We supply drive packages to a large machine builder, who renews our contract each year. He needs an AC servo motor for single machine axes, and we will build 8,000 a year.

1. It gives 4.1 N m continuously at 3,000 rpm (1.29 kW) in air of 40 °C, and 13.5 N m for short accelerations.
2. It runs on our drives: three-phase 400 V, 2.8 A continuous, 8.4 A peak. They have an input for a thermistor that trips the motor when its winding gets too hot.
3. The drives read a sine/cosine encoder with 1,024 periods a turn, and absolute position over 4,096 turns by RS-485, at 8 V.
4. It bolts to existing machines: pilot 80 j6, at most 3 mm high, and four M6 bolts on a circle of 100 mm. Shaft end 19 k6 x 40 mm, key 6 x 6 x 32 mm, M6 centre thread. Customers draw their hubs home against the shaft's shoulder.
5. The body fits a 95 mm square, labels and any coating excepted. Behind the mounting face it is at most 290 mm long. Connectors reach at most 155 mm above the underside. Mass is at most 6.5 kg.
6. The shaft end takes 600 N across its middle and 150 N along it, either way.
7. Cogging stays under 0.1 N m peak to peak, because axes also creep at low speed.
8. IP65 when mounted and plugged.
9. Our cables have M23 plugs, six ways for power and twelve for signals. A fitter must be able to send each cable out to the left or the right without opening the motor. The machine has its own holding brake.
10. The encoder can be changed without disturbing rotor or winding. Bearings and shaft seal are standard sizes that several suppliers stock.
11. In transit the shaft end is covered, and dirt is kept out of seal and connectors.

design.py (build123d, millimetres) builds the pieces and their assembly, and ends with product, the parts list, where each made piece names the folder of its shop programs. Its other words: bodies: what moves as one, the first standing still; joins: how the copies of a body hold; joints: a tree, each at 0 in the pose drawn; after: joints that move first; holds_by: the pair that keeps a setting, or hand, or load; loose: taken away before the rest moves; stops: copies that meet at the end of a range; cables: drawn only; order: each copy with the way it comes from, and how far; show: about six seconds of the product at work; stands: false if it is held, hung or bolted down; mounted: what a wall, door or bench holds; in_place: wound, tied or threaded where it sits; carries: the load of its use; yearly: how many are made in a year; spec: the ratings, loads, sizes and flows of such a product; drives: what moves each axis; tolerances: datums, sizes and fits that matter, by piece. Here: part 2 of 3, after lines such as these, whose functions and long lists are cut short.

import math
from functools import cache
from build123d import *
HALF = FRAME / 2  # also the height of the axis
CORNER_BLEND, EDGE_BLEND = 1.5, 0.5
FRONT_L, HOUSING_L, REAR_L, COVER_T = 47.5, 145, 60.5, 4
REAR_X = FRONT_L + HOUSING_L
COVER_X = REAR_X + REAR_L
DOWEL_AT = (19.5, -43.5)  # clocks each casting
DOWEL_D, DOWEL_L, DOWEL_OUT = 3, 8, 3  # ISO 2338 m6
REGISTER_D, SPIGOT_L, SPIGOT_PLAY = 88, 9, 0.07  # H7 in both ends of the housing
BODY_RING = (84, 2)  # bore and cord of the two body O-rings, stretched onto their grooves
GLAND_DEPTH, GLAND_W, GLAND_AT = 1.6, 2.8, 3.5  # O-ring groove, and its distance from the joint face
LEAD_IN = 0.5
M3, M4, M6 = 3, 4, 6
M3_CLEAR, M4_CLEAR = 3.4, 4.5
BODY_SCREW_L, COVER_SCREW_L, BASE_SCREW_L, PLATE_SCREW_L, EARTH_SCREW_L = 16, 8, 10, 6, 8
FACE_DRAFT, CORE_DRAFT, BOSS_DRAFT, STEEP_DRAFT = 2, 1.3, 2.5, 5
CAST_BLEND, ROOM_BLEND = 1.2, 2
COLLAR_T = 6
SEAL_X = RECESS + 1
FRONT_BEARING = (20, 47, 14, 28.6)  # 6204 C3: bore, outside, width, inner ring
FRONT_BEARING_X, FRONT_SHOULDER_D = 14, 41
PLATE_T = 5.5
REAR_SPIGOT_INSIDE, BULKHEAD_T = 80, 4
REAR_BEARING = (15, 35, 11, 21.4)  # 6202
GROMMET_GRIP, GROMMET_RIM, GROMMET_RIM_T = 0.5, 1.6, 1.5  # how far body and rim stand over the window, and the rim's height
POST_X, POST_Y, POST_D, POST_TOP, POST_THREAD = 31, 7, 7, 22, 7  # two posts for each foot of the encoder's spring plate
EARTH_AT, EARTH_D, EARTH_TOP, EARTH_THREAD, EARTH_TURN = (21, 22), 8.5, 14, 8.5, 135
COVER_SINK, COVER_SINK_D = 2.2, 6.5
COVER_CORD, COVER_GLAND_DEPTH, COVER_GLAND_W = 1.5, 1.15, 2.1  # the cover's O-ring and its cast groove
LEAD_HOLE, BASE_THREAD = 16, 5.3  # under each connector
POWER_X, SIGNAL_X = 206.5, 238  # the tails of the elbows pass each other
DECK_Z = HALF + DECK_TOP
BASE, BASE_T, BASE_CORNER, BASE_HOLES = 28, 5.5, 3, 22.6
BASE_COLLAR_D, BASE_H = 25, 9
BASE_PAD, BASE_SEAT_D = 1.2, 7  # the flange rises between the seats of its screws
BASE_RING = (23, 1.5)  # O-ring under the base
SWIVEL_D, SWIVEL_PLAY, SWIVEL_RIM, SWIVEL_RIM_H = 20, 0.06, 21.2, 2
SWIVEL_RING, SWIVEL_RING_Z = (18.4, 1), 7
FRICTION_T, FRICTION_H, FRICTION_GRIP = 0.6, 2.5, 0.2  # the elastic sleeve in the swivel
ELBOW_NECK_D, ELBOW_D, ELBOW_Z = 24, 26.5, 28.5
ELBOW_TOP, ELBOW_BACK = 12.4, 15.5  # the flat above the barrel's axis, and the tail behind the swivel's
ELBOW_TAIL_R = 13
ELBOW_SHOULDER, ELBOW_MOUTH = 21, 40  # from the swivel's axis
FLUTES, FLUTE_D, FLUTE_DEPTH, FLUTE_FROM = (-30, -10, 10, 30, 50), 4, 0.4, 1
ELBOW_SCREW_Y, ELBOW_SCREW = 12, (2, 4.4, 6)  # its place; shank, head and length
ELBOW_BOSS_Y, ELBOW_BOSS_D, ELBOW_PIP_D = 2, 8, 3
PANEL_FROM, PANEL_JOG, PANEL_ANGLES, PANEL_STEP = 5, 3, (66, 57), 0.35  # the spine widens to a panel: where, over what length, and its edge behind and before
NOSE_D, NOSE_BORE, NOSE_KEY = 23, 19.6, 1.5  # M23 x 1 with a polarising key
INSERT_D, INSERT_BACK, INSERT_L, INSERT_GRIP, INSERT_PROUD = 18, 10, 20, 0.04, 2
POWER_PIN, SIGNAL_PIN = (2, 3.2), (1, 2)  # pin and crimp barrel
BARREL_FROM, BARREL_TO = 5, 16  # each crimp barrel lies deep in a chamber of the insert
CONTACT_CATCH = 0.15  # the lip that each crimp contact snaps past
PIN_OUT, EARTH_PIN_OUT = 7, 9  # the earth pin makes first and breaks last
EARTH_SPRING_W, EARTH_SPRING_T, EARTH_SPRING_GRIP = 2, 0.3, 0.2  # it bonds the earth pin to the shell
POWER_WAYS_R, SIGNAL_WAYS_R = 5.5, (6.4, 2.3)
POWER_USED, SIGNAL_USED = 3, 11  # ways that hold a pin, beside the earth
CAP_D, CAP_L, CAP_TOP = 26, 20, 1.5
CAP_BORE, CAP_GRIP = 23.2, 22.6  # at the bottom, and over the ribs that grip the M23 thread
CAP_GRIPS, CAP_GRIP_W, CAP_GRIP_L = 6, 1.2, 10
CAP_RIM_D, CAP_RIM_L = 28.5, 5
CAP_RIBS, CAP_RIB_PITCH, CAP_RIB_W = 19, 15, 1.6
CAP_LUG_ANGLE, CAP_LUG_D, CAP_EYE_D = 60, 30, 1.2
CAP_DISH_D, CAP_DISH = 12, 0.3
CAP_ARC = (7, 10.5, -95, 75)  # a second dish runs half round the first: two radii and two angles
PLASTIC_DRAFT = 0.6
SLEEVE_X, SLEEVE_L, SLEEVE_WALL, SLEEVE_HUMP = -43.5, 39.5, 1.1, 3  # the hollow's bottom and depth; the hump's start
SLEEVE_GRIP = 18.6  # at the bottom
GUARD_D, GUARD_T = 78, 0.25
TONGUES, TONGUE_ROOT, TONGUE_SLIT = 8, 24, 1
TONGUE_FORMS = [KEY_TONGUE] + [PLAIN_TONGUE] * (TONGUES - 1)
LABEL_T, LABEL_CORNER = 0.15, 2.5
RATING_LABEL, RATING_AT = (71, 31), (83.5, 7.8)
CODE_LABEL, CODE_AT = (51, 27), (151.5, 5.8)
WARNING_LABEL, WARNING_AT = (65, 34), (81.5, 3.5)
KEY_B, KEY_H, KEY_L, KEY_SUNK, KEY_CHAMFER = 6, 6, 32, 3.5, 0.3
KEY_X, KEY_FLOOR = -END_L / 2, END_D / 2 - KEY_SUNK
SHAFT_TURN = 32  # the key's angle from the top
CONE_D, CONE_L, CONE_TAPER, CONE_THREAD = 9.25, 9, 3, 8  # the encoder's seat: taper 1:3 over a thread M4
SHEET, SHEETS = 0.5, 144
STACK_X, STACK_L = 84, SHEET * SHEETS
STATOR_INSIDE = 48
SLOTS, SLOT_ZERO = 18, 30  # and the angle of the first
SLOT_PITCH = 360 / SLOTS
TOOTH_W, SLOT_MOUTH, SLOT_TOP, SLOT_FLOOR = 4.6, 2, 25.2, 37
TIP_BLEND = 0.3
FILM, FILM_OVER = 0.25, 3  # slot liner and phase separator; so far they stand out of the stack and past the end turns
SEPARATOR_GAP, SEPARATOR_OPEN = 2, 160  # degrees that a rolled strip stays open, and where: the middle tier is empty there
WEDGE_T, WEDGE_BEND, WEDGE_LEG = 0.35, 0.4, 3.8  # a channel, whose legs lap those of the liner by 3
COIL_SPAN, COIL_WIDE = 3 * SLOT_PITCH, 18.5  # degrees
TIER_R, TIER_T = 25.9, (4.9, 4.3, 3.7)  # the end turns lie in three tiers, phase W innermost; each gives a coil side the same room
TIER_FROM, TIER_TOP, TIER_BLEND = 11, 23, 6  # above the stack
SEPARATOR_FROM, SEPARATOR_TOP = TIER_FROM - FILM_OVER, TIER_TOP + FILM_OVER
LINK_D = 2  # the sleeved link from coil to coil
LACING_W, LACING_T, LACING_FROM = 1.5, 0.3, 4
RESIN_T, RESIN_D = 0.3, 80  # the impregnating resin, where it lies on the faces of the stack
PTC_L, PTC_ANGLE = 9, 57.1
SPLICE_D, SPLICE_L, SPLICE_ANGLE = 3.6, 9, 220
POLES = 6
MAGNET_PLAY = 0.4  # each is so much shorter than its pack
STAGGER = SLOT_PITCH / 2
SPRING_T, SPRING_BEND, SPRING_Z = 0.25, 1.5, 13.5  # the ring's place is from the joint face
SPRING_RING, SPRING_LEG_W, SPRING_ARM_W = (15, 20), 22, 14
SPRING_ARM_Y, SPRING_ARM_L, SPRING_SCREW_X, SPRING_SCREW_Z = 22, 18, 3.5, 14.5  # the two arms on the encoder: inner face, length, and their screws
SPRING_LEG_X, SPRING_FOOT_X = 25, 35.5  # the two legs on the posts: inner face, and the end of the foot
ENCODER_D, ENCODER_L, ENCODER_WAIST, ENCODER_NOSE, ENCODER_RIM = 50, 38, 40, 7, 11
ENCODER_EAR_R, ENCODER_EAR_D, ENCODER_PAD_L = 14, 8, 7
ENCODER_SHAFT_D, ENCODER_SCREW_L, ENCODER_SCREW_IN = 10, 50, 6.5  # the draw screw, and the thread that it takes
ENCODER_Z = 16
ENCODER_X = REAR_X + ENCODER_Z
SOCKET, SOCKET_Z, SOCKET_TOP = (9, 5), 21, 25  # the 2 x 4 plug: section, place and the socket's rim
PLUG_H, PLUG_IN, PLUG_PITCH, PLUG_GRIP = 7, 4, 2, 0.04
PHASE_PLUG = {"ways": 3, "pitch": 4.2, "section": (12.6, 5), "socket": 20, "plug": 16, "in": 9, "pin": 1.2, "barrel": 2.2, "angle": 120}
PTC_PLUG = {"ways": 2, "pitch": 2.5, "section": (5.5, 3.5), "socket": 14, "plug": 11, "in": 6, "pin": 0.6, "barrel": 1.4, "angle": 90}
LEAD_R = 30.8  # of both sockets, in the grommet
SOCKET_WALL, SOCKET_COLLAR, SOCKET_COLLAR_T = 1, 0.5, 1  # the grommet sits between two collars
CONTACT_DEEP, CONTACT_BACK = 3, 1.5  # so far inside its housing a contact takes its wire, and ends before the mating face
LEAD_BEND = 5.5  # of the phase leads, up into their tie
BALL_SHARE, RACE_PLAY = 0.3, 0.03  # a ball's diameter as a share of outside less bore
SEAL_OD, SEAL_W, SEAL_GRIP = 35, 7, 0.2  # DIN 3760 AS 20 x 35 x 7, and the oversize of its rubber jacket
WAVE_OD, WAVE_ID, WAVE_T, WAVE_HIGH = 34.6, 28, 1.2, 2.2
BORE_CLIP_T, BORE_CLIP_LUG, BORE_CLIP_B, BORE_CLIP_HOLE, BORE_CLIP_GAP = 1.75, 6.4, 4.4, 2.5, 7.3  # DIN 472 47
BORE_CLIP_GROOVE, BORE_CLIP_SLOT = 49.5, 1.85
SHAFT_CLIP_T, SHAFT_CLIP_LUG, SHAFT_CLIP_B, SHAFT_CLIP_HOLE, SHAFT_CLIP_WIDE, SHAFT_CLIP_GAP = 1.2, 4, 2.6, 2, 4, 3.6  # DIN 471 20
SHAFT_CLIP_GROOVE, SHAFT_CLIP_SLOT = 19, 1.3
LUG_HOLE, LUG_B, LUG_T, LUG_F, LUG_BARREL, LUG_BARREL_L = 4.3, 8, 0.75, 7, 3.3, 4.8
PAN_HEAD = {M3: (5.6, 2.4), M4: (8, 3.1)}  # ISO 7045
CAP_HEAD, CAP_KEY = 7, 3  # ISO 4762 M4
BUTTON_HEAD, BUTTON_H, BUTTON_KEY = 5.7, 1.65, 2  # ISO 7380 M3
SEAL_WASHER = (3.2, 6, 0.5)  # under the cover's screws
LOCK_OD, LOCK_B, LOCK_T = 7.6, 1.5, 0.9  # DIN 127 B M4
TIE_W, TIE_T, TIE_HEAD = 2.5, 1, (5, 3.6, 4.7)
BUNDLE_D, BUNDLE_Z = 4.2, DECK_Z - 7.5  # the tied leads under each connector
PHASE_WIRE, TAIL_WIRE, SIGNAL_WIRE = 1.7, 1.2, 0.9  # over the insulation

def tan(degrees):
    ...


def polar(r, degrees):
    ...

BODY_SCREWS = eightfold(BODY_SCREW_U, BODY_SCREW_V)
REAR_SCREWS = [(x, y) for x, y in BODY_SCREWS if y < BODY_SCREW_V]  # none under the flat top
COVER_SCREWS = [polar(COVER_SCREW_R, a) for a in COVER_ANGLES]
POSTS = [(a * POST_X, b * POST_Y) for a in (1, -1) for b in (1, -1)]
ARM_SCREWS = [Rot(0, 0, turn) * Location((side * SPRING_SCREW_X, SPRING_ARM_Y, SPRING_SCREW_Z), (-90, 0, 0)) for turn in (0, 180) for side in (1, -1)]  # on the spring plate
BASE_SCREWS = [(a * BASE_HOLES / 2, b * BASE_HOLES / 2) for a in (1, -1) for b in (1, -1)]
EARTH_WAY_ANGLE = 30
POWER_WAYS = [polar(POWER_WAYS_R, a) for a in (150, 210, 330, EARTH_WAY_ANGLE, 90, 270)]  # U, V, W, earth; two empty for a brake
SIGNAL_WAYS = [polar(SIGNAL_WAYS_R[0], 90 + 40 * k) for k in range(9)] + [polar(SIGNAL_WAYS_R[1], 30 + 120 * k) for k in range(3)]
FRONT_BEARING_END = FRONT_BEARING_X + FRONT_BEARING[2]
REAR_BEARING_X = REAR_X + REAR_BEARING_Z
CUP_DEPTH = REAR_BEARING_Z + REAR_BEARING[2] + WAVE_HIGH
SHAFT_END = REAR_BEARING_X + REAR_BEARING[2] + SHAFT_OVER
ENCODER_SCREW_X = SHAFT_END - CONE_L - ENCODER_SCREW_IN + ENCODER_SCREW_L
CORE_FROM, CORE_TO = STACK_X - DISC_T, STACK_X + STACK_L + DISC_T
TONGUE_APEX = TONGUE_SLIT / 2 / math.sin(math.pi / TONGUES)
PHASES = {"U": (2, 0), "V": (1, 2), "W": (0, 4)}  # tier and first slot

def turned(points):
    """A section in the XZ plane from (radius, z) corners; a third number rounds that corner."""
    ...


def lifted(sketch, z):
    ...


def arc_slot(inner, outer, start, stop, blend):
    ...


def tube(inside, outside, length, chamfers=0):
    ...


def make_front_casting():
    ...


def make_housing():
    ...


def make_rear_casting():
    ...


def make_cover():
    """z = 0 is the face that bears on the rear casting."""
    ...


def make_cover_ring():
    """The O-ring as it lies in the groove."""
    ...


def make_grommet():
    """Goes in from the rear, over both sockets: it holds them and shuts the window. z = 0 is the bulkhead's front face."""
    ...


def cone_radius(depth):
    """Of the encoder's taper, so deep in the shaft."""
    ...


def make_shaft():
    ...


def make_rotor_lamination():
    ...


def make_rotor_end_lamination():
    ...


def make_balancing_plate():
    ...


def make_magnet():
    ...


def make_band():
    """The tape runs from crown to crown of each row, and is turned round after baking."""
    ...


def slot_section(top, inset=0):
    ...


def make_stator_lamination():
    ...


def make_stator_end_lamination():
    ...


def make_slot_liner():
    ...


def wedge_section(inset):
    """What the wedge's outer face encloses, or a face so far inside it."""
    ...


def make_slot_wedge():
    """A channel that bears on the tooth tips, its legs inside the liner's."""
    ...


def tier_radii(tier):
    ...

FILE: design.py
@cache
def make_winding(tier):
    """One phase: three coils in series, the first in the slot at +y and the third after it."""
    inner, outer = tier_radii(tier)
    with BuildSketch() as copper:
        add([slot_section(SLOT_TOP + WEDGE_LEG, FILM), wedge_section(WEDGE_T)])
    gathered = slot_section(SLOT_TOP + WEDGE_T + WEDGE_BEND, FILM + WEDGE_T + 0.1)  # a coil side where it leaves its liner
    spread = arc_slot(inner + 0.1, outer - 0.1, 90 - COIL_WIDE / 2 + 0.2, 90 + COIL_WIDE / 2 - 0.2, 0)  # and where it enters its tier, between the separators
    with BuildPart() as half:  # from the middle of the stack to the rear
        with BuildPart(mode=Mode.PRIVATE) as side:
            extrude(copper.sketch, amount=STACK_L / 2 + FILM_OVER, dir=(0, 0, 1))
            loft([lifted(gathered, STACK_L / 2 + FILM_OVER), lifted(spread, STACK_L / 2 + SEPARATOR_FROM)], ruled=True)
            extrude(lifted(spread, STACK_L / 2 + SEPARATOR_FROM), amount=FILM_OVER, dir=(0, 0, 1))
        extrude(lifted(arc_slot(inner, outer, 90 - COIL_WIDE / 2, 90 + COIL_SPAN + COIL_WIDE / 2, 0), STACK_L / 2 + TIER_FROM), amount=TIER_TOP - TIER_FROM)
        fillet(half.edges().group_by(Axis.Z)[-1].filter_by(GeomType.LINE), TIER_BLEND)
        with Locations(Rot(0, 0, 0), Rot(0, 0, COIL_SPAN)):
            add(side.part)
    with BuildPart() as winding:
        with Locations((0, 0, STACK_L / 2)), PolarLocations(0, 3):
            add([half.part, half.part.mirror(Plane.XY)])
        for start in (90 - COIL_SPAN, 90 - 3 * COIL_SPAN):
            with BuildSketch(Plane.XZ.rotated((0, 0, start))):
                with Locations(((inner + outer) / 2, STACK_L + TIER_FROM + LINK_D)):
                    Circle(LINK_D / 2)
            revolve(axis=Axis.Z, revolution_arc=COIL_SPAN)
    return winding.part


def make_separator(tier):
    """A strip of film round the outside of that tier, proud of the end turns at both edges."""
    inner = tier_radii(tier)[1]
    with BuildPart() as separator:
        extrude(arc_slot(inner, inner + FILM, 270 + SEPARATOR_GAP / 2, 630 - SEPARATOR_GAP / 2, 0), amount=SEPARATOR_TOP - SEPARATOR_FROM)
    return separator.part


def make_lacing():
    """One stitch of tape round the three tiers and over the separators, on a tooth at +x; z = 0 is the stack's face."""
    (inner, first), (second, outer) = tier_radii(0), tier_radii(2)
    with BuildPart() as stitch:
        with BuildSketch(Plane.XZ.rotated((0, 0, -math.degrees(LACING_W / 2 / outer)))):
            bundle = Polygon((inner, LACING_FROM), (outer, LACING_FROM), (outer, TIER_TOP), (second, SEPARATOR_TOP), (first, SEPARATOR_TOP), (inner, TIER_TOP), align=None)
            offset(amount=LACING_T)
            add(bundle, mode=Mode.SUBTRACT)
        revolve(axis=Axis.Z, revolution_arc=math.degrees(LACING_W / outer))
    return stitch.part


def make_resin():
    """It soaks the coils and all between them; it is drawn where it stands free, in the slot mouths and on both faces of the stack"""
    clear = STATOR_INSIDE / 2 + 0.1
    with BuildPart() as resin:
        with BuildSketch(Plane.XY.offset(-RESIN_T)):
            Circle(RESIN_D / 2)
            Circle(clear, mode=Mode.SUBTRACT)
            with PolarLocations(0, SLOTS, start_angle=SLOT_ZERO - 90):
                add(slot_section(SLOT_TOP), mode=Mode.SUBTRACT)
        extrude(amount=RESIN_T)
        mirror(about=Plane.XY.offset(STACK_L / 2))
        with BuildSketch():
            with PolarLocations(SLOT_TOP, SLOTS, start_angle=SLOT_ZERO):
                Rectangle(SLOT_TOP - clear, SLOT_MOUTH, align=(Align.MAX, Align.CENTER))
        extrude(amount=STACK_L)
    return resin.part


def bead(d, length):
    with BuildPart() as body:
        Cylinder(d / 2, length, align=(Align.CENTER, Align.CENTER, Align.MIN))
        fillet(body.edges().filter_by(GeomType.CIRCLE), EDGE_BLEND)
    return body.part


def make_thermistor():
    return bead(TIER_T[1], PTC_L)


def make_star_splice():
    return bead(SPLICE_D, SPLICE_L)


# ---- Encoder
def spring_flat(leg, arm):
    """The ring with its four strips, which reach so far along x and along y."""
    hole, outer = SPRING_RING
    with BuildSketch() as sheet:
        Circle(outer)
        Rectangle(2 * leg, SPRING_LEG_W)
        Rectangle(SPRING_ARM_W, 2 * arm)
        fillet([v for v in sheet.vertices() if abs(math.hypot(v.X, v.Y) - outer) < 0.01], CORNER_BLEND)
        Circle(hole, mode=Mode.SUBTRACT)
    return sheet.sketch


@cache
def make_spring_plate():
    """Stiff only against turning, 700 N m/rad: two legs to the posts give along x (55 N/mm), two arms to the encoder along y (25), and the ring along the axis (5)."""
    t, inner, outer = SPRING_T, SPRING_BEND, SPRING_BEND + SPRING_T
    x, y, foot, root = SPRING_LEG_X, SPRING_ARM_Y, POST_TOP - SPRING_Z, SPRING_RING[1]
    leg = turned([(root, 0), (x + t, 0, outer), (x + t, foot, inner), (SPRING_FOOT_X, foot), (SPRING_FOOT_X, foot + t), (x, foot + t, outer), (x, t, inner), (root, t)])
    arm = turned([(root, 0), (y + t, 0, outer), (y + t, SPRING_ARM_L), (y, SPRING_ARM_L), (y, t, inner), (root, t)])
    with BuildPart() as plate:
        extrude(spring_flat(x - inner, y - inner), amount=t)
        for turn in (0, 180):
            extrude(leg.rotate(Axis.Z, turn), amount=SPRING_LEG_W / 2, both=True)
            extrude(arm.rotate(Axis.Z, turn + 90), amount=SPRING_ARM_W / 2, both=True)
        with Locations(*ARM_SCREWS, *[Pos(*at, foot) for at in POSTS]):
            Cylinder(M3_CLEAR / 2, 4 * t, mode=Mode.SUBTRACT)
    return plate.part


def make_encoder_body():
    rim, waist, r = ENCODER_L - ENCODER_RIM, ENCODER_WAIST / 2, ENCODER_D / 2
    with BuildPart() as body:
        revolve(turned([(0, 0), (ENCODER_EAR_R - 2, 0), (ENCODER_EAR_R - 2, ENCODER_NOSE), (waist, ENCODER_NOSE, 1), (waist + 1.5, rim - 2), (r - 1, rim), (r - 1, rim + 3),
                        (r, rim + 3), (r, rim + 5), (r - 1, rim + 5), (r - 1, rim + 7), (r, rim + 7), (r, ENCODER_L, 1), (0, ENCODER_L)]), Axis.Z)
        with PolarLocations(ENCODER_EAR_R, 3, start_angle=90):
            Cylinder(ENCODER_EAR_D / 2, ENCODER_NOSE, align=(Align.CENTER, Align.CENTER, Align.MIN))
        with Locations((0, 0, SPRING_Z - ENCODER_Z)):  # two flats take the arms of the spring plate
            with Locations((0, 0, SPRING_SCREW_Z)):
                Box(SPRING_ARM_W, 2 * SPRING_ARM_Y, ENCODER_PAD_L)
            with Locations(*ARM_SCREWS):
                Cylinder(M3 / 2, 2 * ENCODER_NOSE, mode=Mode.SUBTRACT)
        with Locations(Location((0, SOCKET_TOP, SOCKET_Z), (90, 0, 0))):
            Box(SOCKET[0] + 2, SOCKET[1] + 3, SOCKET_TOP - waist + 2, align=(Align.CENTER, Align.CENTER, Align.MIN))
            extrude(plug_section().moved(Location((0, SOCKET_TOP, SOCKET_Z), (90, 0, 0))), amount=PLUG_IN, mode=Mode.SUBTRACT)
        revolve(encoder_shaft_section(SWIVEL_PLAY), Axis.Z, mode=Mode.SUBTRACT)
    return body.part


def encoder_shaft_section(play=0):
    r, mouth = ENCODER_SHAFT_D / 2 + play, SHAFT_END - ENCODER_X
    tip, collar = mouth - CONE_L + 1, r + 2
    return turned([(0, tip), (cone_radius(CONE_L - 1), tip), (r, mouth + (2 * r - CONE_D) * CONE_TAPER), (r, ENCODER_NOSE - play), (collar, ENCODER_NOSE - play),
                   (collar, 2 * ENCODER_NOSE + play), (r, 2 * ENCODER_NOSE + play), (r, ENCODER_L), (0, ENCODER_L)])


def make_encoder_shaft():
    with BuildPart() as shaft:
        revolve(encoder_shaft_section(), Axis.Z)
        with Locations((0, 0, ENCODER_L)):
            CounterBoreHole(M4_CLEAR / 2, (CAP_HEAD + 0.5) / 2, ENCODER_X + ENCODER_L - ENCODER_SCREW_X)
    return shaft.part


def plug_section(grow=0):
    with BuildSketch() as section:
        Rectangle(SOCKET[0] + grow, SOCKET[1] + grow)
        with Locations((0, SOCKET[1] / 2)):
            Rectangle(PLUG_PITCH, 1.4)  # the key
    return section.sketch


def make_encoder_plug():
    """z = 0 is the face that the wires leave."""
    with BuildPart() as plug:
        extrude(plug_section(PLUG_GRIP), amount=PLUG_H)
    return plug.part


# ---- Plugs of the stator's leads
def plug_place(plug):
    return Rot(0, 0, plug["angle"] - 90) * Pos(0, LEAD_R)


def plug_ways(plug):
    return [(plug["pitch"] * ((plug["ways"] - 1) / 2 - k), 0) for k in range(plug["ways"])]


def socket_section(plug, grow=0):
    wall = SOCKET_WALL + grow
    with BuildSketch() as section:
        RectangleRounded(*(size + 2 * wall for size in plug["section"]), wall)
    return section.sketch


def keyed_section(plug, grow=0):
    """The plug's two inner corners are cut off, so it goes in one way only."""
    with BuildSketch() as section:
        Rectangle(*(size + grow for size in plug["section"]))
        chamfer(section.vertices().group_by(Axis.Y)[0], SOCKET_WALL)
    return section.sketch


def chamber(pin, barrel, start, stop, length):
    """The room of a crimp contact, from the face that its wire enters: the barrel lies from start to stop, and the pin goes on."""
    r, lip = barrel / 2, barrel / 2 - CONTACT_CATCH
    with BuildPart() as room:
        revolve(turned([(0, 0), (r, 0), (lip, start), (r, start), (r, stop), (pin / 2, stop), (pin / 2, length), (0, length)]), Axis.Z)
    return room.part


def make_lead_socket(plug):
    """z = 0 is the face that the stator's leads enter."""
    with BuildPart() as socket:
        extrude(socket_section(plug), amount=plug["socket"])
        for z in (0, SOCKET_COLLAR_T + BULKHEAD_T + GROMMET_RIM_T):
            extrude(lifted(socket_section(plug, SOCKET_COLLAR), z), amount=SOCKET_COLLAR_T)
        extrude(lifted(keyed_section(plug), plug["socket"]), amount=-plug["in"], mode=Mode.SUBTRACT)
        chamfer(socket.faces().sort_by(Axis.Z)[-1].inner_wires()[0].edges(), TIP_BLEND)
        with Locations(*plug_ways(plug)):
            add(chamber(plug["pin"], plug["barrel"], CONTACT_DEEP, plug["socket"] - plug["in"] - CONTACT_BACK, plug["socket"]), mode=Mode.SUBTRACT)
    return socket.part


def make_lead_plug(plug):
    """z = 0 is its nose; a thumb latch stands behind the socket's mouth."""
    with BuildPart() as body:
        extrude(keyed_section(plug, PLUG_GRIP), amount=plug["plug"])
        with Locations((0, plug["section"][1] / 2, plug["in"])):
            Box(plug["pitch"], SOCKET_WALL, plug["plug"] - plug["in"] - 1, align=(Align.CENTER, Align.MIN, Align.MIN))
        with Locations(*[Location((x, y, plug["plug"]), (180, 0, 0)) for x, y in plug_ways(plug)]):
            add(chamber(plug["pin"] + 0.2, plug["barrel"], CONTACT_DEEP, plug["plug"] - CONTACT_BACK, plug["plug"]), mode=Mode.SUBTRACT)
    return body.part


def make_lead_pin(plug):
    """The crimp contact of a socket; z = 0 is the socket's."""
    tip, barrel, shoulder, end = plug["pin"] / 2, plug["barrel"] / 2, plug["socket"] - plug["in"] - CONTACT_BACK, plug["socket"] - CONTACT_BACK
    with BuildPart() as pin:
        revolve(turned([(0, CONTACT_DEEP), (barrel, CONTACT_DEEP), (barrel, shoulder), (tip, shoulder), (tip, end, 0.8 * tip), (0, end)]), Axis.Z)
    return pin.part


def make_lead_sleeve(plug):
    """The crimp contact of a plug, which grips that pin; z = 0 is the plug's."""
    bore, barrel, floor, end = plug["pin"] / 2, plug["barrel"] / 2, plug["in"] - CONTACT_BACK / 2, plug["plug"] - CONTACT_DEEP
    with BuildPart() as sleeve:
        revolve(turned([(bore, CONTACT_BACK), (barrel, CONTACT_BACK), (barrel, end), (0, end), (0, floor), (bore, floor)]), Axis.Z)
    return sleeve.part


# ---- Connectors
ACROSS = Plane.XZ.shift_origin((0, 0, ELBOW_Z))  # square to the barrel; its z points to the mouth


def make_connector_base():
    ring, cord = BASE_RING
    with BuildPart() as base:
        with BuildSketch():
            RectangleRounded(BASE, BASE, BASE_CORNER)
        extrude(amount=BASE_T)
        fillet(base.edges().group_by(Axis.Z)[-1], EDGE_BLEND)
        with BuildSketch(Plane.XY.offset(BASE_T)):
            Rectangle(BASE - 2 * EDGE_BLEND, BASE - 2 * EDGE_BLEND)
            with Locations(*BASE_SCREWS):
                Circle(BASE_SEAT_D / 2, mode=Mode.SUBTRACT)
        extrude(amount=BASE_PAD)
        revolve(turned([(0, BASE_T), (BASE_COLLAR_D / 2 + 0.6, BASE_T), (BASE_COLLAR_D / 2, BASE_T + 2.5), (BASE_COLLAR_D / 2, BASE_H, EDGE_BLEND), (0, BASE_H)]), Axis.Z)
        with Locations(*BASE_SCREWS):
            Cylinder(M3_CLEAR / 2, 2 * BASE_H, mode=Mode.SUBTRACT)
        # the swivel's bore with the recess for the elbow's rolled rim, and the O-ring's groove
        revolve(turned([(0, 0), (SWIVEL_RIM / 2 + 0.1, 0), (SWIVEL_RIM / 2 + 0.1, SWIVEL_RIM_H), (SWIVEL_D / 2, SWIVEL_RIM_H), (SWIVEL_D / 2, BASE_H), (0, BASE_H)]),
                Axis.Z, mode=Mode.SUBTRACT)
        add(tube(ring, ring + 2.8 * cord, 0.75 * cord), mode=Mode.SUBTRACT)
    return base.part


def make_connector_elbow():
    r, pin, rim, neck = ELBOW_D / 2, (SWIVEL_D - SWIVEL_PLAY) / 2, SWIVEL_RIM_H - SWIVEL_PLAY, ELBOW_NECK_D / 2
    ring, cord = SWIVEL_RING
    with BuildPart() as elbow:
        with BuildSketch(ACROSS.offset(-ELBOW_BACK)):
            Circle(r)
        extrude(amount=ELBOW_BACK + ELBOW_SHOULDER)
        with BuildSketch() as plan:  # the tail is rounded
            with Locations((0, ELBOW_BACK - 0.1)):
                Rectangle(ELBOW_D + 0.4, 2 * ELBOW_MOUTH, align=(Align.CENTER, Align.MAX))
            fillet(plan.vertices().group_by(Axis.Y)[-1], ELBOW_TAIL_R)
        extrude(amount=2 * ELBOW_Z, mode=Mode.INTERSECT)
        revolve(turned([(0, 0.5), (SWIVEL_RIM / 2, 0.5), (SWIVEL_RIM / 2, rim), (pin, rim), (pin, BASE_H), (neck, BASE_H), (neck, ELBOW_Z - r),
                        (r - 0.3, ELBOW_Z - r + 3), (r - 0.3, ELBOW_Z), (0, ELBOW_Z)]), Axis.Z)
        with BuildSketch(ACROSS.offset(FLUTE_FROM)):
            with Locations(*[(side * x, y) for x, y in (polar(r + FLUTE_D / 2 - FLUTE_DEPTH, a) for a in FLUTES) for side in (1, -1)]):
                Circle(FLUTE_D / 2)
        extrude(amount=ELBOW_SHOULDER, mode=Mode.SUBTRACT)
        split(bisect_by=Plane.XY.offset(ELBOW_Z + ELBOW_TOP), keep=Keep.BOTTOM)
        with BuildPart(mode=Mode.PRIVATE) as step:  # a shallow step along each edge of spine and panel
            (narrow, _), (wide, _) = (polar(r, a) for a in PANEL_ANGLES)
            edge = [(narrow, ELBOW_BACK), (narrow, PANEL_FROM), (wide, PANEL_FROM - PANEL_JOG), (wide, -ELBOW_SHOULDER)]
            with BuildSketch(Plane.XY.offset(ELBOW_Z)):
                Polygon(*edge, *[(x + 2 * PANEL_STEP, y) for x, y in edge[::-1]], align=None)
                mirror(about=Plane.YZ)
            extrude(amount=r)
            with BuildSketch(ACROSS.offset(-ELBOW_BACK)):
                Circle(r - PANEL_STEP)
            extrude(amount=ELBOW_BACK + ELBOW_SHOULDER, mode=Mode.SUBTRACT)
        add(step.part, mode=Mode.SUBTRACT)
        with Locations((0, ELBOW_BOSS_Y, ELBOW_Z + ELBOW_TOP - PANEL_STEP)):
            add(tube(ELBOW_PIP_D, ELBOW_BOSS_D, 1), mode=Mode.SUBTRACT)
        with Locations((0, ELBOW_SCREW_Y, ELBOW_Z + ELBOW_TOP)):
            add(make_elbow_screw(socket=False), mode=Mode.SUBTRACT)
        with BuildSketch(ACROSS.offset(ELBOW_SHOULDER)):
            Circle(NOSE_D / 2)
        extrude(amount=ELBOW_MOUTH - ELBOW_SHOULDER)
        chamfer(elbow.edges().filter_by(GeomType.CIRCLE).sort_by(Axis.Y)[0], LEAD_IN)
        # the wires' way, the insert's seat, the keyed mouth, and the grooves of the swivel
        Cylinder(LEAD_HOLE / 2, ELBOW_Z, align=(Align.CENTER, Align.CENTER, Align.MIN), mode=Mode.SUBTRACT)
        with BuildSketch(ACROSS.offset(-LEAD_HOLE / 2 - 0.5)):
            Circle(LEAD_HOLE / 2 + 0.5)
        extrude(amount=ELBOW_MOUTH, mode=Mode.SUBTRACT)
        with BuildSketch(ACROSS.offset(INSERT_BACK)):
            Circle(INSERT_D / 2)
        extrude(amount=ELBOW_MOUTH, mode=Mode.SUBTRACT)
        with BuildSketch(ACROSS.offset(INSERT_BACK + INSERT_L - INSERT_PROUD)):
            Circle(NOSE_BORE / 2)
            with Locations((0, NOSE_BORE / 2)):
                Rectangle(NOSE_KEY, NOSE_BORE - INSERT_D - 0.2, mode=Mode.SUBTRACT)
        extrude(amount=ELBOW_MOUTH, mode=Mode.SUBTRACT)
        with Locations((0, 0, SWIVEL_RING_Z - 0.7 * cord)):
            add(tube(ring, SWIVEL_D, 1.4 * cord), mode=Mode.SUBTRACT)
        with Locations((0, 0, SWIVEL_RIM_H + 1)):
            add(tube(SWIVEL_D - 2 * FRICTION_T, SWIVEL_D + 1, FRICTION_H), mode=Mode.SUBTRACT)
    return elbow.part


def make_friction_sleeve():
    return tube(SWIVEL_D - 2 * FRICTION_T, SWIVEL_D + FRICTION_GRIP, FRICTION_H)


def make_elbow_screw(socket=True):
    d, head, length = ELBOW_SCREW
    with BuildPart() as screw:
        revolve(turned([(0, -length), (d / 2, -length), (d / 2, (d - head) / 2 - 0.2), (head / 2, -0.2), (head / 2, 0), (0, 0)]), Axis.Z)
        if socket:
            with BuildSketch():
                RegularPolygon(d / 2, 6)
            extrude(amount=-1, mode=Mode.SUBTRACT)
    return screw.part


def make_insert(ways, pin, earthed=False):
    with BuildPart() as insert:
        Cylinder((INSERT_D + INSERT_GRIP) / 2, INSERT_L, align=(Align.CENTER, Align.CENTER, Align.MIN))
        chamfer(insert.edges().filter_by(GeomType.CIRCLE), 0.3)
        with Locations(*ways):
            add(chamber(*pin, BARREL_FROM, BARREL_TO, INSERT_L), mode=Mode.SUBTRACT)
        if earthed:  # the slot of the earth spring
            with Locations((0, 0, BARREL_FROM)), PolarLocations(POWER_WAYS_R, 1, start_angle=EARTH_WAY_ANGLE):
                Box(INSERT_D / 2, EARTH_SPRING_W, BARREL_TO - BARREL_FROM, align=(Align.MIN, Align.CENTER, Align.MIN), mode=Mode.SUBTRACT)
    return insert.part


def make_contact(pin, out):
    """z = 0 is the insert's rear face."""
    tip, barrel = pin[0] / 2, pin[1] / 2
    with BuildPart() as contact:
        revolve(turned([(0, BARREL_FROM), (barrel, BARREL_FROM), (barrel, BARREL_TO), (tip, BARREL_TO), (tip, INSERT_L + out, 0.8 * tip), (0, INSERT_L + out)]), Axis.Z)
    return contact.part


def make_earth_spring():
    """A leaf on the earth pin's barrel, about the insert's axis; its bow presses on the shell's bore."""
    root, bow = POWER_WAYS_R + POWER_PIN[1] / 2, INSERT_D / 2 + EARTH_SPRING_GRIP - EARTH_SPRING_T
    line = [(root, BARREL_FROM), (root, BARREL_FROM + 2), (bow, BARREL_TO - 3), (bow - 0.5, BARREL_TO - 1)]
    with BuildPart() as leaf:
        extrude(turned([*line, *[(r + EARTH_SPRING_T, z) for r, z in line[::-1]]]), amount=EARTH_SPRING_W / 2, both=True)
    return leaf.part


# ---- Shipping pieces and labels
@cache
def make_cap():
    """z runs from the open end to the closed one."""
    lean = tan(PLASTIC_DRAFT)
    with BuildPart() as cap:
        revolve(turned([(CAP_BORE / 2 + (CAP_L - CAP_TOP) * lean, 0), (CAP_D / 2 - CAP_L * lean, 0), (CAP_D / 2, CAP_L), (CAP_DISH_D / 2 + CAP_DISH, CAP_L),
                        (CAP_DISH_D / 2, CAP_L - CAP_DISH), (0, CAP_L - CAP_DISH), (0, CAP_L - CAP_TOP), (CAP_BORE / 2, CAP_L - CAP_TOP, EDGE_BLEND)]), Axis.Z)
        with BuildSketch(Plane.XY.offset(CAP_L - CAP_TOP)), PolarLocations((CAP_GRIP + CAP_GRIP_W) / 2, CAP_GRIPS):
            Circle(CAP_GRIP_W / 2)
        extrude(amount=-CAP_GRIP_L, taper=PLASTIC_DRAFT)
        with BuildSketch(Plane.XY.offset(CAP_L)):
            with PolarLocations(CAP_RIM_D / 2 - 0.1, CAP_RIBS, start_angle=270 - CAP_RIB_PITCH * (CAP_RIBS - 1) / 2, angular_range=CAP_RIB_PITCH * CAP_RIBS):
                Rectangle(2, CAP_RIB_W, align=(Align.MAX, Align.CENTER))
            add(arc_slot(CAP_D / 2 - 0.8, CAP_LUG_D / 2, 90 - CAP_LUG_ANGLE / 2, 90 + CAP_LUG_ANGLE / 2, 0.6))
        extrude(amount=-CAP_RIM_L, taper=FACE_DRAFT)
        with Locations((0, 0, CAP_L - 1)):
            add(tube(CAP_D - 2, CAP_RIM_D, 1))
        extrude(lifted(arc_slot(*CAP_ARC, EDGE_BLEND), CAP_L), amount=CAP_DISH, dir=(0, 0, -1), taper=STEEP_DRAFT, mode=Mode.SUBTRACT)
        with Locations((0, (CAP_BORE + CAP_LUG_D) / 4, CAP_L)):  # the dimple in the lug
            Cone(CAP_EYE_D / 2 - 0.1, CAP_EYE_D / 2 + 0.1, 3, mode=Mode.SUBTRACT)
    return cap.part


@cache
def sleeve_plug(grow):
    """The sleeve's hollow, or with grow its outside; z runs from the hollow's bottom to the mouth, and the hump for the key stands toward +y."""
    lean, end = tan(PLASTIC_DRAFT), SLEEVE_L + 1
    half, top, r, tip = KEY_B / 2 + 0.1 + grow, KEY_FLOOR + KEY_H + 0.1 + grow, SLEEVE_GRIP / 2 + grow, SLEEVE_HUMP + KEY_B / 2
    with BuildPart() as hump:
        with BuildSketch(Plane.XZ):
            with BuildLine():
                Polyline((half, tip), (half + (end - tip) * lean, end), (-half - (end - tip) * lean, end), (-half, tip))
                TangentArc((half, tip), (-half, tip), tangent=(-lean, -1))
            make_face()
        extrude(amount=-top - 1)
        split(bisect_by=Plane((0, top, SLEEVE_HUMP), z_dir=(0, 1, -lean)), keep=Keep.BOTTOM)
        fillet(hump.faces().sort_by(Axis.Y)[-1].edges().filter_by(lambda e: e.center().Z < SLEEVE_L), KEY_CHAMFER + grow)
    with BuildPart() as plug:
        revolve(turned([(0, -grow), (r, -grow, 1 + grow), (r + (end + grow) * lean, end), (0, end)]), Axis.Z)
        add(hump.part)
    return plug.part


@cache
def make_sleeve():
    with BuildPart() as sleeve:
        add(sleeve_plug(SLEEVE_WALL))
        add(sleeve_plug(0), mode=Mode.SUBTRACT)
        split(bisect_by=Plane.XY.offset(SLEEVE_L), keep=Keep.BOTTOM)
    return sleeve.part


def tongue_flat(width, start):
    """A pointed tongue of the guard in the flat, from y = start in to its tip."""
    shoulder = TONGUE_APEX + width / 2 / tan(180 / TONGUES)
    with BuildSketch() as flat:
        Polygon((0, TONGUE_APEX), (width / 2, shoulder), (width / 2, start), (-width / 2, start), (-width / 2, shoulder), align=None)
    return flat.sketch


def tongue_arc(radius, angle):
    return math.radians(angle) * (radius + GUARD_T / 2)


def tongue(width, radius, angle):
    """That tongue, rooted at +y and curled up from z = 0."""
    curl, arc = Axis((0, TONGUE_ROOT, GUARD_T + radius), (-1, 0, 0)), tongue_arc(radius, angle)
    with BuildPart() as leaf:
        with BuildSketch(Plane.XZ.offset(-TONGUE_ROOT)):
            Rectangle(width, GUARD_T, align=(Align.CENTER, Align.MIN))
        extrude(amount=-TONGUE_SLIT)
        revolve(leaf.faces().sort_by(Axis.Y)[0], curl, angle)
        extrude(tongue_flat(width, TONGUE_ROOT - arc).moved(Pos(0, arc)).rotate(curl, angle), amount=GUARD_T)
    return leaf.part


@cache
def guard_opening():
    with BuildSketch() as opening:
        RegularPolygon(TONGUE_ROOT + TONGUE_SLIT / 2, TONGUES, major_radius=False, rotation=180 / TONGUES)
        fillet(opening.vertices(), ROOM_BLEND)
    return opening.sketch


@cache
def make_guard():
    with BuildPart() as guard:
        with BuildSketch():
            Circle(GUARD_D / 2)
            add(guard_opening(), mode=Mode.SUBTRACT)
        extrude(amount=GUARD_T)
        for k, form in enumerate(TONGUE_FORMS):
            with Locations(Rot(0, 0, 360 * k / TONGUES)):
                add(tongue(*form))
    return guard.part


def label(size):
    with BuildPart() as film:
        with BuildSketch():
            RectangleRounded(*size, LABEL_CORNER)
        extrude(amount=LABEL_T)
    return film.part


def make_rating_label():
    return label(RATING_LABEL)


def make_code_label():
    return label(CODE_LABEL)


def make_warning_label():
    return label(WARNING_LABEL)


# ---- Standard parts
def ball_track(bearing, play=0):
    """The room that the balls sweep."""
    bore, outside, width, _ = bearing
    with BuildPart() as track:
        with Locations((0, 0, width / 2)):
            Torus((bore + outside) / 4, BALL_SHARE * (outside - bore) / 2 + play)
    return track.part


def make_inner_ring(bearing):
    with BuildPart() as ring:
        add(tube(bearing[0], bearing[3], bearing[2]))
        add(ball_track(bearing, RACE_PLAY), mode=Mode.SUBTRACT)
    return ring.part


def make_outer_ring(bearing):
    """With the balls and both seals, which lie below the ring's faces."""
    _, outside, width, inner = bearing
    land = outside / 2 - (outside - inner) / 5
    with BuildPart() as ring:
        revolve(turned([(inner / 2 + RACE_PLAY, 0.3), (land, 0.3), (land, 0), (outside / 2, 0, 0.6), (outside / 2, width, 0.6), (land, width), (land, width - 0.3),
                        (inner / 2 + RACE_PLAY, width - 0.3)]), Axis.Z)
        add(ball_track(bearing))
    return ring.part


def make_o_ring(bore, cord):
    with BuildPart() as ring:
        Torus((bore + cord) / 2, cord / 2)
    return ring.part


def shank(d, length):
    return [(0, -length), (0.39 * d, -length), (d / 2, 0.12 * d - length), (d / 2, 0)]


def make_cap_screw(length):
    with BuildPart() as screw:
        revolve(turned([*shank(M4, length), (CAP_HEAD / 2, 0), (CAP_HEAD / 2, 0.9 * M4), (0.45 * CAP_HEAD, M4), (0, M4)]), Axis.Z)
        with BuildSketch(Plane.XY.offset(M4)):
            RegularPolygon(CAP_KEY / 2, 6, major_radius=False)
        extrude(amount=-0.55 * M4, mode=Mode.SUBTRACT)
    return screw.part


def make_pan_screw(d, length):
    head, high = PAN_HEAD[d]
    with BuildPart() as screw:
        revolve(turned([*shank(d, length), (head / 2, 0), (head / 2, high, 0.55 * high), (0, high)]), Axis.Z)
        with Locations((0, 0, high)), PolarLocations(0, 2, angular_range=180):
            Box(d, d / 5, high, mode=Mode.SUBTRACT)
    return screw.part


def make_button_screw(length):
    with BuildPart() as screw:
        with BuildSketch(Plane.XZ):
            with BuildLine():
                Polyline((0.2 * BUTTON_HEAD, BUTTON_H), (0, BUTTON_H), *shank(M3, length), (BUTTON_HEAD / 2, 0), (BUTTON_HEAD / 2, 0.15 * BUTTON_H))
                RadiusArc((BUTTON_HEAD / 2, 0.15 * BUTTON_H), (0.2 * BUTTON_HEAD, BUTTON_H), -M3)
            make_face()
        revolve(axis=Axis.Z)
        with BuildSketch(Plane.XY.offset(BUTTON_H)):
            RegularPolygon(BUTTON_KEY / 2, 6, major_radius=False)
        extrude(amount=-0.7 * BUTTON_H, mode=Mode.SUBTRACT)
    return screw.part


def make_seal_washer():
    return tube(*SEAL_WASHER)


def make_lock_washer():
    with BuildPart() as washer:
        add(tube(LOCK_OD - 2 * LOCK_B, LOCK_OD, LOCK_T))
        with Locations(Location((LOCK_OD / 2, 0, LOCK_T / 2), (30, 0, 0))):  # the slanting split
            Box(LOCK_OD / 2, 0.3, 4 * LOCK_T, mode=Mode.SUBTRACT)
    return washer.part

def make_cable_tie():
    """Closed round a bundle along z, its tail cut off flush with the head."""
    r, (long, high, wide) = BUNDLE_D / 2, TIE_HEAD
    with BuildPart() as tie:
        with Locations((r + TIE_T / 2, r + high / 2)):
            Box(long, high, wide)
            fillet(tie.edges().filter_by(Axis.Y), TIE_T)
            Box(2 * TIE_T, high, TIE_W + 0.6, mode=Mode.SUBTRACT)  # the slot for the tail
            Box(TIE_T, high, wide)
        with BuildSketch():
            Circle(r + TIE_T)
            Rectangle(r + TIE_T, r + TIE_T, align=(Align.MIN, Align.MIN))
            Circle(r, mode=Mode.SUBTRACT)
            Rectangle(r, r, align=(Align.MIN, Align.MIN), mode=Mode.SUBTRACT)
        extrude(amount=TIE_W / 2, both=True)
    return tie.part


def make_dowel():
    with BuildPart() as pin:
        Cylinder(DOWEL_D / 2, DOWEL_L, align=(Align.CENTER, Align.CENTER, Align.MIN))
        chamfer(pin.edges().filter_by(GeomType.CIRCLE), DOWEL_D / 10)
    return pin.part


def make_key(width, high, length, edge):
    with BuildPart() as key:
        with BuildSketch():
            SlotOverall(length, width)
        extrude(amount=high)
        chamfer(key.faces().sort_by(Axis.Z)[0].edges() + key.faces().sort_by(Axis.Z)[-1].edges(), edge)
    return key.part


def make_lip_seal():
    r, h, w = FRONT_BEARING[0] / 2, (SEAL_OD + SEAL_GRIP - FRONT_BEARING[0]) / 2, SEAL_W
    ring = [(0.93, 0), (1, 0.1), (1, 0.9), (0.93, 1), (0.76, 1), (0.72, 0.95), (0.72, 0.28)]
    lip = [(0.3, 0.28), (0.25, 0.42), (0.3, 0.56), (0.3, 0.76), (0.36, 0.8), (0.36, 0.88), (0.3, 0.95), (0.23, 0.95), (0, 0.72), (0.205, 0.28), (0.22, 0)]
    with BuildPart() as seal:
        with BuildSketch(Plane.XZ):
            with BuildLine():
                Polyline(*[(r + a * h, b * w) for a, b in ring], *[(r + a * w, b * w) for a, b in lip], close=True)
            make_face()
            with Locations((r + 0.34 * w, 0.66 * w)):
                Circle(0.07 * w)  # the garter spring
            with BuildLine():  # the dust lip
                Polyline(*[(r + a * w, b * w) for a, b in [(0.25, 0.02), (0.25, 0.2), (0, 0.1), (0, 0.04)]], close=True)
            make_face()
        revolve(axis=Axis.Z)
    return seal.part


def make_wave_washer():
    def rim(radius):
        wave = (WAVE_HIGH - WAVE_T) / 2
        return Edge.make_spline([(*polar(radius, a), wave + wave * math.cos(math.radians(3 * a))) for a in range(0, 360, 10)], periodic=True)

    with BuildPart() as washer:
        extrude(Face.make_surface_from_curves(rim(WAVE_ID / 2), rim(WAVE_OD / 2)), amount=WAVE_T, dir=(0, 0, 1))
    return washer.part


def make_bore_circlip():
    outer = BORE_CLIP_GROOVE / 2
    reach, across = outer - BORE_CLIP_LUG + BORE_CLIP_HOLE, BORE_CLIP_GAP / 2 + BORE_CLIP_HOLE
    turn = math.asin(across / reach)
    with BuildPart() as ring:
        with BuildSketch() as flat:
            Circle(outer + BORE_CLIP_B)
            with Locations((0, -0.2 * BORE_CLIP_B)):
                Circle(outer - 0.8 * BORE_CLIP_B, mode=Mode.SUBTRACT)  # off centre: the ring thins toward its lugs
            with Locations(Rot(0, 0, math.degrees(turn))), Locations((-BORE_CLIP_GAP / 4, -outer)):
                Rectangle(2 * BORE_CLIP_HOLE + BORE_CLIP_GAP / 2, 2 * BORE_CLIP_LUG)
            mirror(about=Plane.YZ)
            Circle(outer, mode=Mode.INTERSECT)
            Rectangle(BORE_CLIP_GAP, 2 * outer, align=(Align.CENTER, Align.MAX), mode=Mode.SUBTRACT)
            fillet(flat.vertices(), 0.2 * BORE_CLIP_B)
            with Locations(*[(side * across, -reach * math.cos(turn)) for side in (-1, 1)]):
                Circle(BORE_CLIP_HOLE / 2, mode=Mode.SUBTRACT)
        extrude(amount=BORE_CLIP_T)
    return ring.part


def make_shaft_circlip():
    inner, across = SHAFT_CLIP_GROOVE / 2, (SHAFT_CLIP_GAP + SHAFT_CLIP_WIDE) / 2
    down = math.sqrt((inner + SHAFT_CLIP_LUG - SHAFT_CLIP_HOLE) ** 2 - across**2)
    with BuildPart() as ring:
        with BuildSketch() as flat:
            with Locations((0, 0.2 * SHAFT_CLIP_B)):
                Circle(inner + 0.8 * SHAFT_CLIP_B)  # off centre: the ring thins toward its lugs
            with Locations((-across, -0.6 * inner), (across, -0.6 * inner)):
                Rectangle(SHAFT_CLIP_WIDE, inner + SHAFT_CLIP_LUG, align=(Align.CENTER, Align.MAX))
            Circle(inner + SHAFT_CLIP_LUG, mode=Mode.INTERSECT)
            Circle(inner, mode=Mode.SUBTRACT)
            Rectangle(SHAFT_CLIP_GAP, inner + 2 * SHAFT_CLIP_LUG, align=(Align.CENTER, Align.MAX), mode=Mode.SUBTRACT)
            fillet(flat.vertices(), 0.15 * SHAFT_CLIP_B)
            with Locations((-across, -down), (across, -down)):
                Circle(SHAFT_CLIP_HOLE / 2, mode=Mode.SUBTRACT)
        extrude(amount=SHAFT_CLIP_T)
    return ring.part


def make_earth_lug():
    with BuildPart() as terminal:
        with BuildSketch():
            Circle(LUG_B / 2)
            Rectangle(LUG_F - 0.2, 0.85 * LUG_BARREL, align=(Align.MIN, Align.CENTER))
            Circle(LUG_HOLE / 2, mode=Mode.SUBTRACT)
        extrude(amount=LUG_T)
        with BuildSketch(Plane.YZ.offset(LUG_F - 0.8)):
            with Locations((0, LUG_BARREL / 2)):
                Circle(LUG_BARREL / 2)
                Circle(LUG_BARREL / 2 - LUG_T, mode=Mode.SUBTRACT)
        extrude(amount=LUG_BARREL_L)
    return terminal.part


# ---- Places in the product
def along(x, turn=0, way=1):
    """The place of a piece on the motor's axis; way -1 points its z to the front."""
    return Location(Plane.YZ) * Pos(0, HALF, x) * Rot(0, 0, turn) * Rot(0, 90 - 90 * way, 0)


def on_deck(x):
    return Pos(x, 0, DECK_Z)


def in_grommet(plug):
    return along(REAR_X - SOCKET_COLLAR_T) * plug_place(plug)


def in_socket(plug):
    return in_grommet(plug) * Pos(0, 0, plug["socket"] - plug["in"])


def in_barrel(x, depth):
    return on_deck(x) * Location(ACROSS.offset(depth))


SLOT_TURNS = [SLOT_ZERO - 90 + SLOT_PITCH * k for k in range(SLOTS)]
STITCH_ANGLES = [SLOT_ZERO + SLOT_PITCH * (2 * k + 0.5) for k in range(SLOTS // 2)]
MAGNET_TURNS = [(row, SHAFT_TURN + (0.5 - row) * STAGGER + 360 * k / POLES) for row in (0, 1) for k in range(POLES)]
STACK_END = STACK_X + STACK_L
MIDDLE_TIER = sum(tier_radii(1)) / 2
PTC_X = STACK_END + TIER_FROM + 1.5 * LINK_D


# ---- Wiring
REARWARD, FORWARD, UP, TO_MOUTH = [1, 0, 0], [-1, 0, 0], [0, 0, 1], [0, -1, 0]
FAN = 0.6  # in the neck the wires keep the contacts' pattern, drawn together by this much
TURNS_END = STACK_END + TIER_TOP
LEAD_OUTS = {"U": 90, "V": 113, "W": 128}  # angle on the end turns
PTC_PINS, ENCODER_PINS, SCREEN_PIN = (5, 6), ((4, 3, 2, 0), (9, 10, 1, 7)), 8
STAR_TAILS = {"U": (184, 1), "V": (194, 1), "W": (256, -1)}  # angle on the end turns, way round to the splice


def inside(x, across, direction):
    """A fixed point of a wire: x along the motor, across in the frame of the pieces on its axis."""
    return ["stator", [x, across[0], HALF + across[1]], direction]


def bundled(way):
    """A wire's place in its tie: four thick ones lie in a square, the thin ones in the contacts' pattern."""
    if way in POWER_WAYS:
        return [math.copysign((BUNDLE_D - PHASE_WIRE) / 2 / math.sqrt(2), side) for side in way]
    return [side * (BUNDLE_D - SIGNAL_WIRE) / 2 / SIGNAL_WAYS_R[0] for side in way]


def to_contact(body, x, way):
    """Through the tie, up the connector's neck, where it is free to twist, and round into the chamber of a contact."""
    (u, v), (tied_u, tied_v) = way, bundled(way)
    level = DECK_Z + ELBOW_Z + v
    return [*[["stator", [x + tied_u, tied_v, BUNDLE_Z + side * TIE_W / 2], UP] for side in (-1, 1)],
            [body, [x + u, FAN * v, level - INSERT_BACK - FAN * v], UP], *[[body, [x + u, -depth, level], TO_MOUTH] for depth in (INSERT_BACK, INSERT_BACK + BARREL_FROM)]]


def plug_ends(plug, k):
    """Where way k of a mated pair lies across the motor, and the x of its two ends."""
    spot, front = (plug_place(plug) * Pos(*plug_ways(plug)[k])).position, REAR_X - SOCKET_COLLAR_T
    return (spot.X, spot.Y), front, front + plug["socket"] - plug["in"] + plug["plug"]


def phase_lead(k, phase):
    across, front, _ = plug_ends(PHASE_PLUG, k)
    return [inside(TURNS_END, polar(sum(tier_radii(PHASES[phase][0])) / 2, LEAD_OUTS[phase]), REARWARD), *[inside(front + deep, across, REARWARD) for deep in (0, CONTACT_DEEP)]]


def phase_pigtail(k, way):
    """From the plug in a slack loop back to the power receptacle."""
    (y, z), _, back = plug_ends(PHASE_PLUG, k)
    lane = ((0.5 - k) * PHASE_WIRE, BUNDLE_Z - TIE_W / 2 - LEAD_BEND - HALF)  # where it runs forward again, under the tie
    dy, dz = lane[0] - y, lane[1] - z
    span = math.hypot(dy, dz)
    return [*[inside(back - deep, (y, z), REARWARD) for deep in (CONTACT_DEEP, 0)], inside(back + span / 2, (y + dy / 2, z + dz / 2), [0, dy / span, dz / span]),
            *[inside(x, lane, FORWARD) for x in (back, POWER_X + bundled(way)[0] + LEAD_BEND)], *to_contact("power elbow", POWER_X, way)]


def earth_lead(way):
    dx, dy = polar(1, EARTH_TURN)
    reach = LUG_F - 0.8 + LUG_BARREL_L
    return [inside(REAR_X + EARTH_TOP + LUG_BARREL / 2, (EARTH_AT[0] + reach * dx, EARTH_AT[1] + reach * dy), [0, dx, dy]), *to_contact("power elbow", POWER_X, way)]


def star_tail(phase):
    """Up from its tier, over the separator's edge and down to the splice."""
    (angle, way), tier = STAR_TAILS[phase], PHASES[phase][0]
    r, (cx, cy), (tx, ty) = sum(tier_radii(tier)) / 2, polar(MIDDLE_TIER + 0.7 * (tier - 1), SPLICE_ANGLE), polar(way, SPLICE_ANGLE + 90)
    over = (angle + SPLICE_ANGLE - way * math.degrees(SPLICE_L / 2 / MIDDLE_TIER)) / 2
    bow = [inside(STACK_END + SEPARATOR_TOP + 1.5 * TAIL_WIRE, polar((r + MIDDLE_TIER) / 2, over), [0, *polar(way, over + 90)])] if tier != 1 else []
    return [inside(TURNS_END, polar(r, angle), [0.8, *polar(way, angle + 90)]), *bow, inside(TURNS_END + SPLICE_D / 2, (cx - tx * SPLICE_L / 2, cy - ty * SPLICE_L / 2), [-0.3, tx, ty])]


def thermistor_lead(k):
    across, front, _ = plug_ends(PTC_PLUG, k)
    return [inside(PTC_X + PTC_L, polar(MIDDLE_TIER + (k - 0.5) * TAIL_WIRE, PTC_ANGLE), REARWARD), *[inside(front + deep, across, REARWARD) for deep in (0, CONTACT_DEEP)]]


def thermistor_pigtail(k):
    across, _, back = plug_ends(PTC_PLUG, k)
    return [*[inside(back - deep, across, REARWARD) for deep in (CONTACT_DEEP, 0)], inside(ENCODER_X + SOCKET_Z, (across[0], across[1] + 4), [1, 0, 0.4]),
            *to_contact("signal elbow", SIGNAL_X, SIGNAL_WAYS[PTC_PINS[k]])]


def encoder_lead(row, column, way):
    x, across = ENCODER_X + SOCKET_Z + (row - 0.5) * PLUG_PITCH, (column - 1.5) * PLUG_PITCH
    return [inside(x, (across, SOCKET_TOP + PLUG_H - PLUG_IN), UP), *to_contact("signal elbow", SIGNAL_X, way)]


def screen_lead(way):
    """From the clip at the end of the encoder's plug."""
    return [inside(ENCODER_X + SOCKET_Z, ((SOCKET[0] - SIGNAL_WIRE) / 2, SOCKET_TOP + PLUG_H - PLUG_IN), UP), *to_contact("signal elbow", SIGNAL_X, way)]


def wire(d, colour, through):
    return {"d": d, "finish": f"{colour} plastic", "through": through}


def wiring():
    colours = [["red", "blue", "grey", "green"], ["white", "brown", "pink", "black"]]  # supply, ground, data +, data -; sine, its reference, cosine, its reference
    return [*[wire(PHASE_WIRE, colour, run) for k, (phase, colour) in enumerate(zip(PHASES, ("red", "yellow", "blue"))) for run in (phase_lead(k, phase), phase_pigtail(k, POWER_WAYS[k]))],
            wire(PHASE_WIRE, "green", earth_lead(POWER_WAYS[POWER_USED])),
            *[wire(TAIL_WIRE, "white", star_tail(phase)) for phase in PHASES],
            *[wire(SIGNAL_WIRE, "orange", run(k)) for k in (0, 1) for run in (thermistor_lead, thermistor_pigtail)],
            *[wire(SIGNAL_WIRE, colours[row][column], encoder_lead(row, column, SIGNAL_WAYS[ENCODER_PINS[row][column]])) for row in (0, 1) for column in range(4)],
            wire(SIGNAL_WIRE, "black", screen_lead(SIGNAL_WAYS[SCREEN_PIN]))]


if __name__ == "__main__":
    stator_lamination, rotor_lamination, rotor_end = make_stator_lamination(), make_rotor_lamination(), make_rotor_end_lamination()
    liner, wedge, stitch, magnet, plate = make_slot_liner(), make_slot_wedge(), make_lacing(), make_magnet(), make_balancing_plate()
    inner_separator, outer_separator = make_separator(0), make_separator(1)
    body_screw, base_screw, cover_screw = make_cap_screw(BODY_SCREW_L), make_pan_screw(M3, BASE_SCREW_L), make_button_screw(COVER_SCREW_L)
    plate_screw, dowel, seal_washer, cable_tie = make_pan_screw(M3, PLATE_SCREW_L), make_dowel(), make_seal_washer(), make_cable_tie()
    base, elbow, elbow_screw, friction_sleeve = make_connector_base(), make_connector_elbow(), make_elbow_screw(), make_friction_sleeve()
    body_ring, base_ring, swivel_ring = make_o_ring(REGISTER_D - 2 * GLAND_DEPTH, BODY_RING[1]), make_o_ring(*BASE_RING), make_o_ring(*SWIVEL_RING)
    power_contact, signal_contact = make_contact(POWER_PIN, PIN_OUT), make_contact(SIGNAL_PIN, PIN_OUT)
    phase_pin, phase_contact, ptc_pin, ptc_contact = make_lead_pin(PHASE_PLUG), make_lead_sleeve(PHASE_PLUG), make_lead_pin(PTC_PLUG), make_lead_sleeve(PTC_PLUG)
    gland, washer_x = GLAND_AT + GLAND_W / 2, COVER_X + COVER_T - COVER_SINK
    separator_places = [along(x, SEPARATOR_OPEN - 270) for x in (STACK_X - SEPARATOR_TOP, STACK_END + SEPARATOR_FROM)]
    assembly = Compound(children=[
        along(0) * make_front_casting(),  # Front casting-1
        along(FRONT_L) * make_housing(),  # Housing-1
        along(REAR_X) * make_rear_casting(),  # Rear casting-1
        along(COVER_X) * make_cover(),  # Cover-1
        along(COVER_X + COVER_GLAND_DEPTH / 2) * make_cover_ring(),  # Cover O-ring-1
        *[along(x) * Pos(*DOWEL_AT) * dowel for x in (FRONT_L - DOWEL_OUT, REAR_X + DOWEL_OUT - DOWEL_L)],  # Dowel
        *[along(x) * body_ring for x in (FRONT_L + gland, REAR_X - gland)],  # Body O-ring
        *[along(FRONT_L - COLLAR_T) * Pos(*at) * Rot(180, 0, 0) * body_screw for at in BODY_SCREWS],  # Body screw
        *[along(REAR_X + PLATE_T) * Pos(*at) * body_screw for at in REAR_SCREWS],  # Body screw
        *[along(washer_x) * Pos(*at) * seal_washer for at in COVER_SCREWS],  # Sealing washer
        *[along(washer_x + SEAL_WASHER[2]) * Pos(*at) * cover_screw for at in COVER_SCREWS],  # Cover screw
        along(STACK_X) * make_stator_end_lamination(),  # Stator end lamination-1
        *[along(STACK_X + SHEET * k) * stator_lamination for k in range(1, SHEETS)],  # Stator lamination
        *[along(STACK_X, turn) * liner for turn in SLOT_TURNS],  # Slot liner
        *[along(STACK_X, turn) * wedge for turn in SLOT_TURNS],  # Slot wedge
        along(STACK_X, SLOT_TURNS[PHASES["U"][1]]) * make_winding(PHASES["U"][0]),  # Winding U-1
        along(STACK_X, SLOT_TURNS[PHASES["V"][1]]) * make_winding(PHASES["V"][0]),  # Winding V-1
        along(STACK_X, SLOT_TURNS[PHASES["W"][1]]) * make_winding(PHASES["W"][0]),  # Winding W-1
        *[place * inner_separator for place in separator_places],  # Inner phase separator
        *[place * outer_separator for place in separator_places],  # Outer phase separator
        *[along(STACK_X, angle + 180, -1) * stitch for angle in STITCH_ANGLES],  # Lacing
        *[along(STACK_END, angle) * stitch for angle in STITCH_ANGLES],  # Lacing
        along(STACK_X) * make_resin(),  # Stator resin-1
        along(PTC_X, PTC_ANGLE) * Pos(MIDDLE_TIER, 0) * make_thermistor(),  # Thermistor-1
        along(STACK_END + TIER_TOP + SPLICE_D / 2, SPLICE_ANGLE) * Pos(MIDDLE_TIER, SPLICE_L / 2) * Rot(90, 0, 0) * make_star_splice(),  # Star splice-1
        along(0, SHAFT_TURN) * make_shaft(),  # Shaft-1
        along(KEY_X, SHAFT_TURN) * Pos(0, KEY_FLOOR) * Rot(-90, 0, 90) * make_key(KEY_B, KEY_H, KEY_L, KEY_CHAMFER),  # Key-1
        *[along(x) * plate for x in (CORE_FROM, STACK_END)],  # Balancing plate
        *[along(x, SHAFT_TURN, way) * rotor_end for x, way in ((STACK_X, 1), (STACK_END, -1))],  # Rotor end lamination
        *[along(x + way * SHEET * k, SHAFT_TURN, way) * rotor_lamination for x, way in ((STACK_X, 1), (STACK_END, -1)) for k in range(1, SHEETS // 2)],  # Rotor lamination
        *[along(STACK_X + (row * STACK_L + MAGNET_PLAY) / 2, turn) * magnet for row, turn in MAGNET_TURNS],  # Magnet
        along(STACK_X, SHAFT_TURN) * make_band(),  # Rotor band-1
        along(FRONT_BEARING_X) * make_inner_ring(FRONT_BEARING),  # Front bearing inner ring-1
        along(FRONT_BEARING_X) * make_outer_ring(FRONT_BEARING),  # Front bearing outer ring-1
        along(REAR_BEARING_X) * make_inner_ring(REAR_BEARING),  # Rear bearing inner ring-1
        along(REAR_BEARING_X) * make_outer_ring(REAR_BEARING),  # Rear bearing outer ring-1
        along(FRONT_BEARING_END) * make_bore_circlip(),  # Bore circlip-1
        along(FRONT_BEARING_X - SHAFT_CLIP_T) * make_shaft_circlip(),  # Shaft circlip-1
        along(SEAL_X) * make_lip_seal(),  # Lip seal-1
        along(REAR_X + CUP_DEPTH - WAVE_HIGH) * make_wave_washer(),  # Wave washer-1
        along(ENCODER_X) * make_encoder_body(),  # Encoder body-1
        along(ENCODER_X) * make_encoder_shaft(),  # Encoder shaft-1
        along(ENCODER_SCREW_X) * make_cap_screw(ENCODER_SCREW_L),  # Encoder screw-1
        along(REAR_X) * make_grommet(),  # Lead grommet-1
        in_grommet(PHASE_PLUG) * make_lead_socket(PHASE_PLUG),  # Phase socket-1
        *[in_grommet(PHASE_PLUG) * Pos(*at) * phase_pin for at in plug_ways(PHASE_PLUG)],  # Phase pin
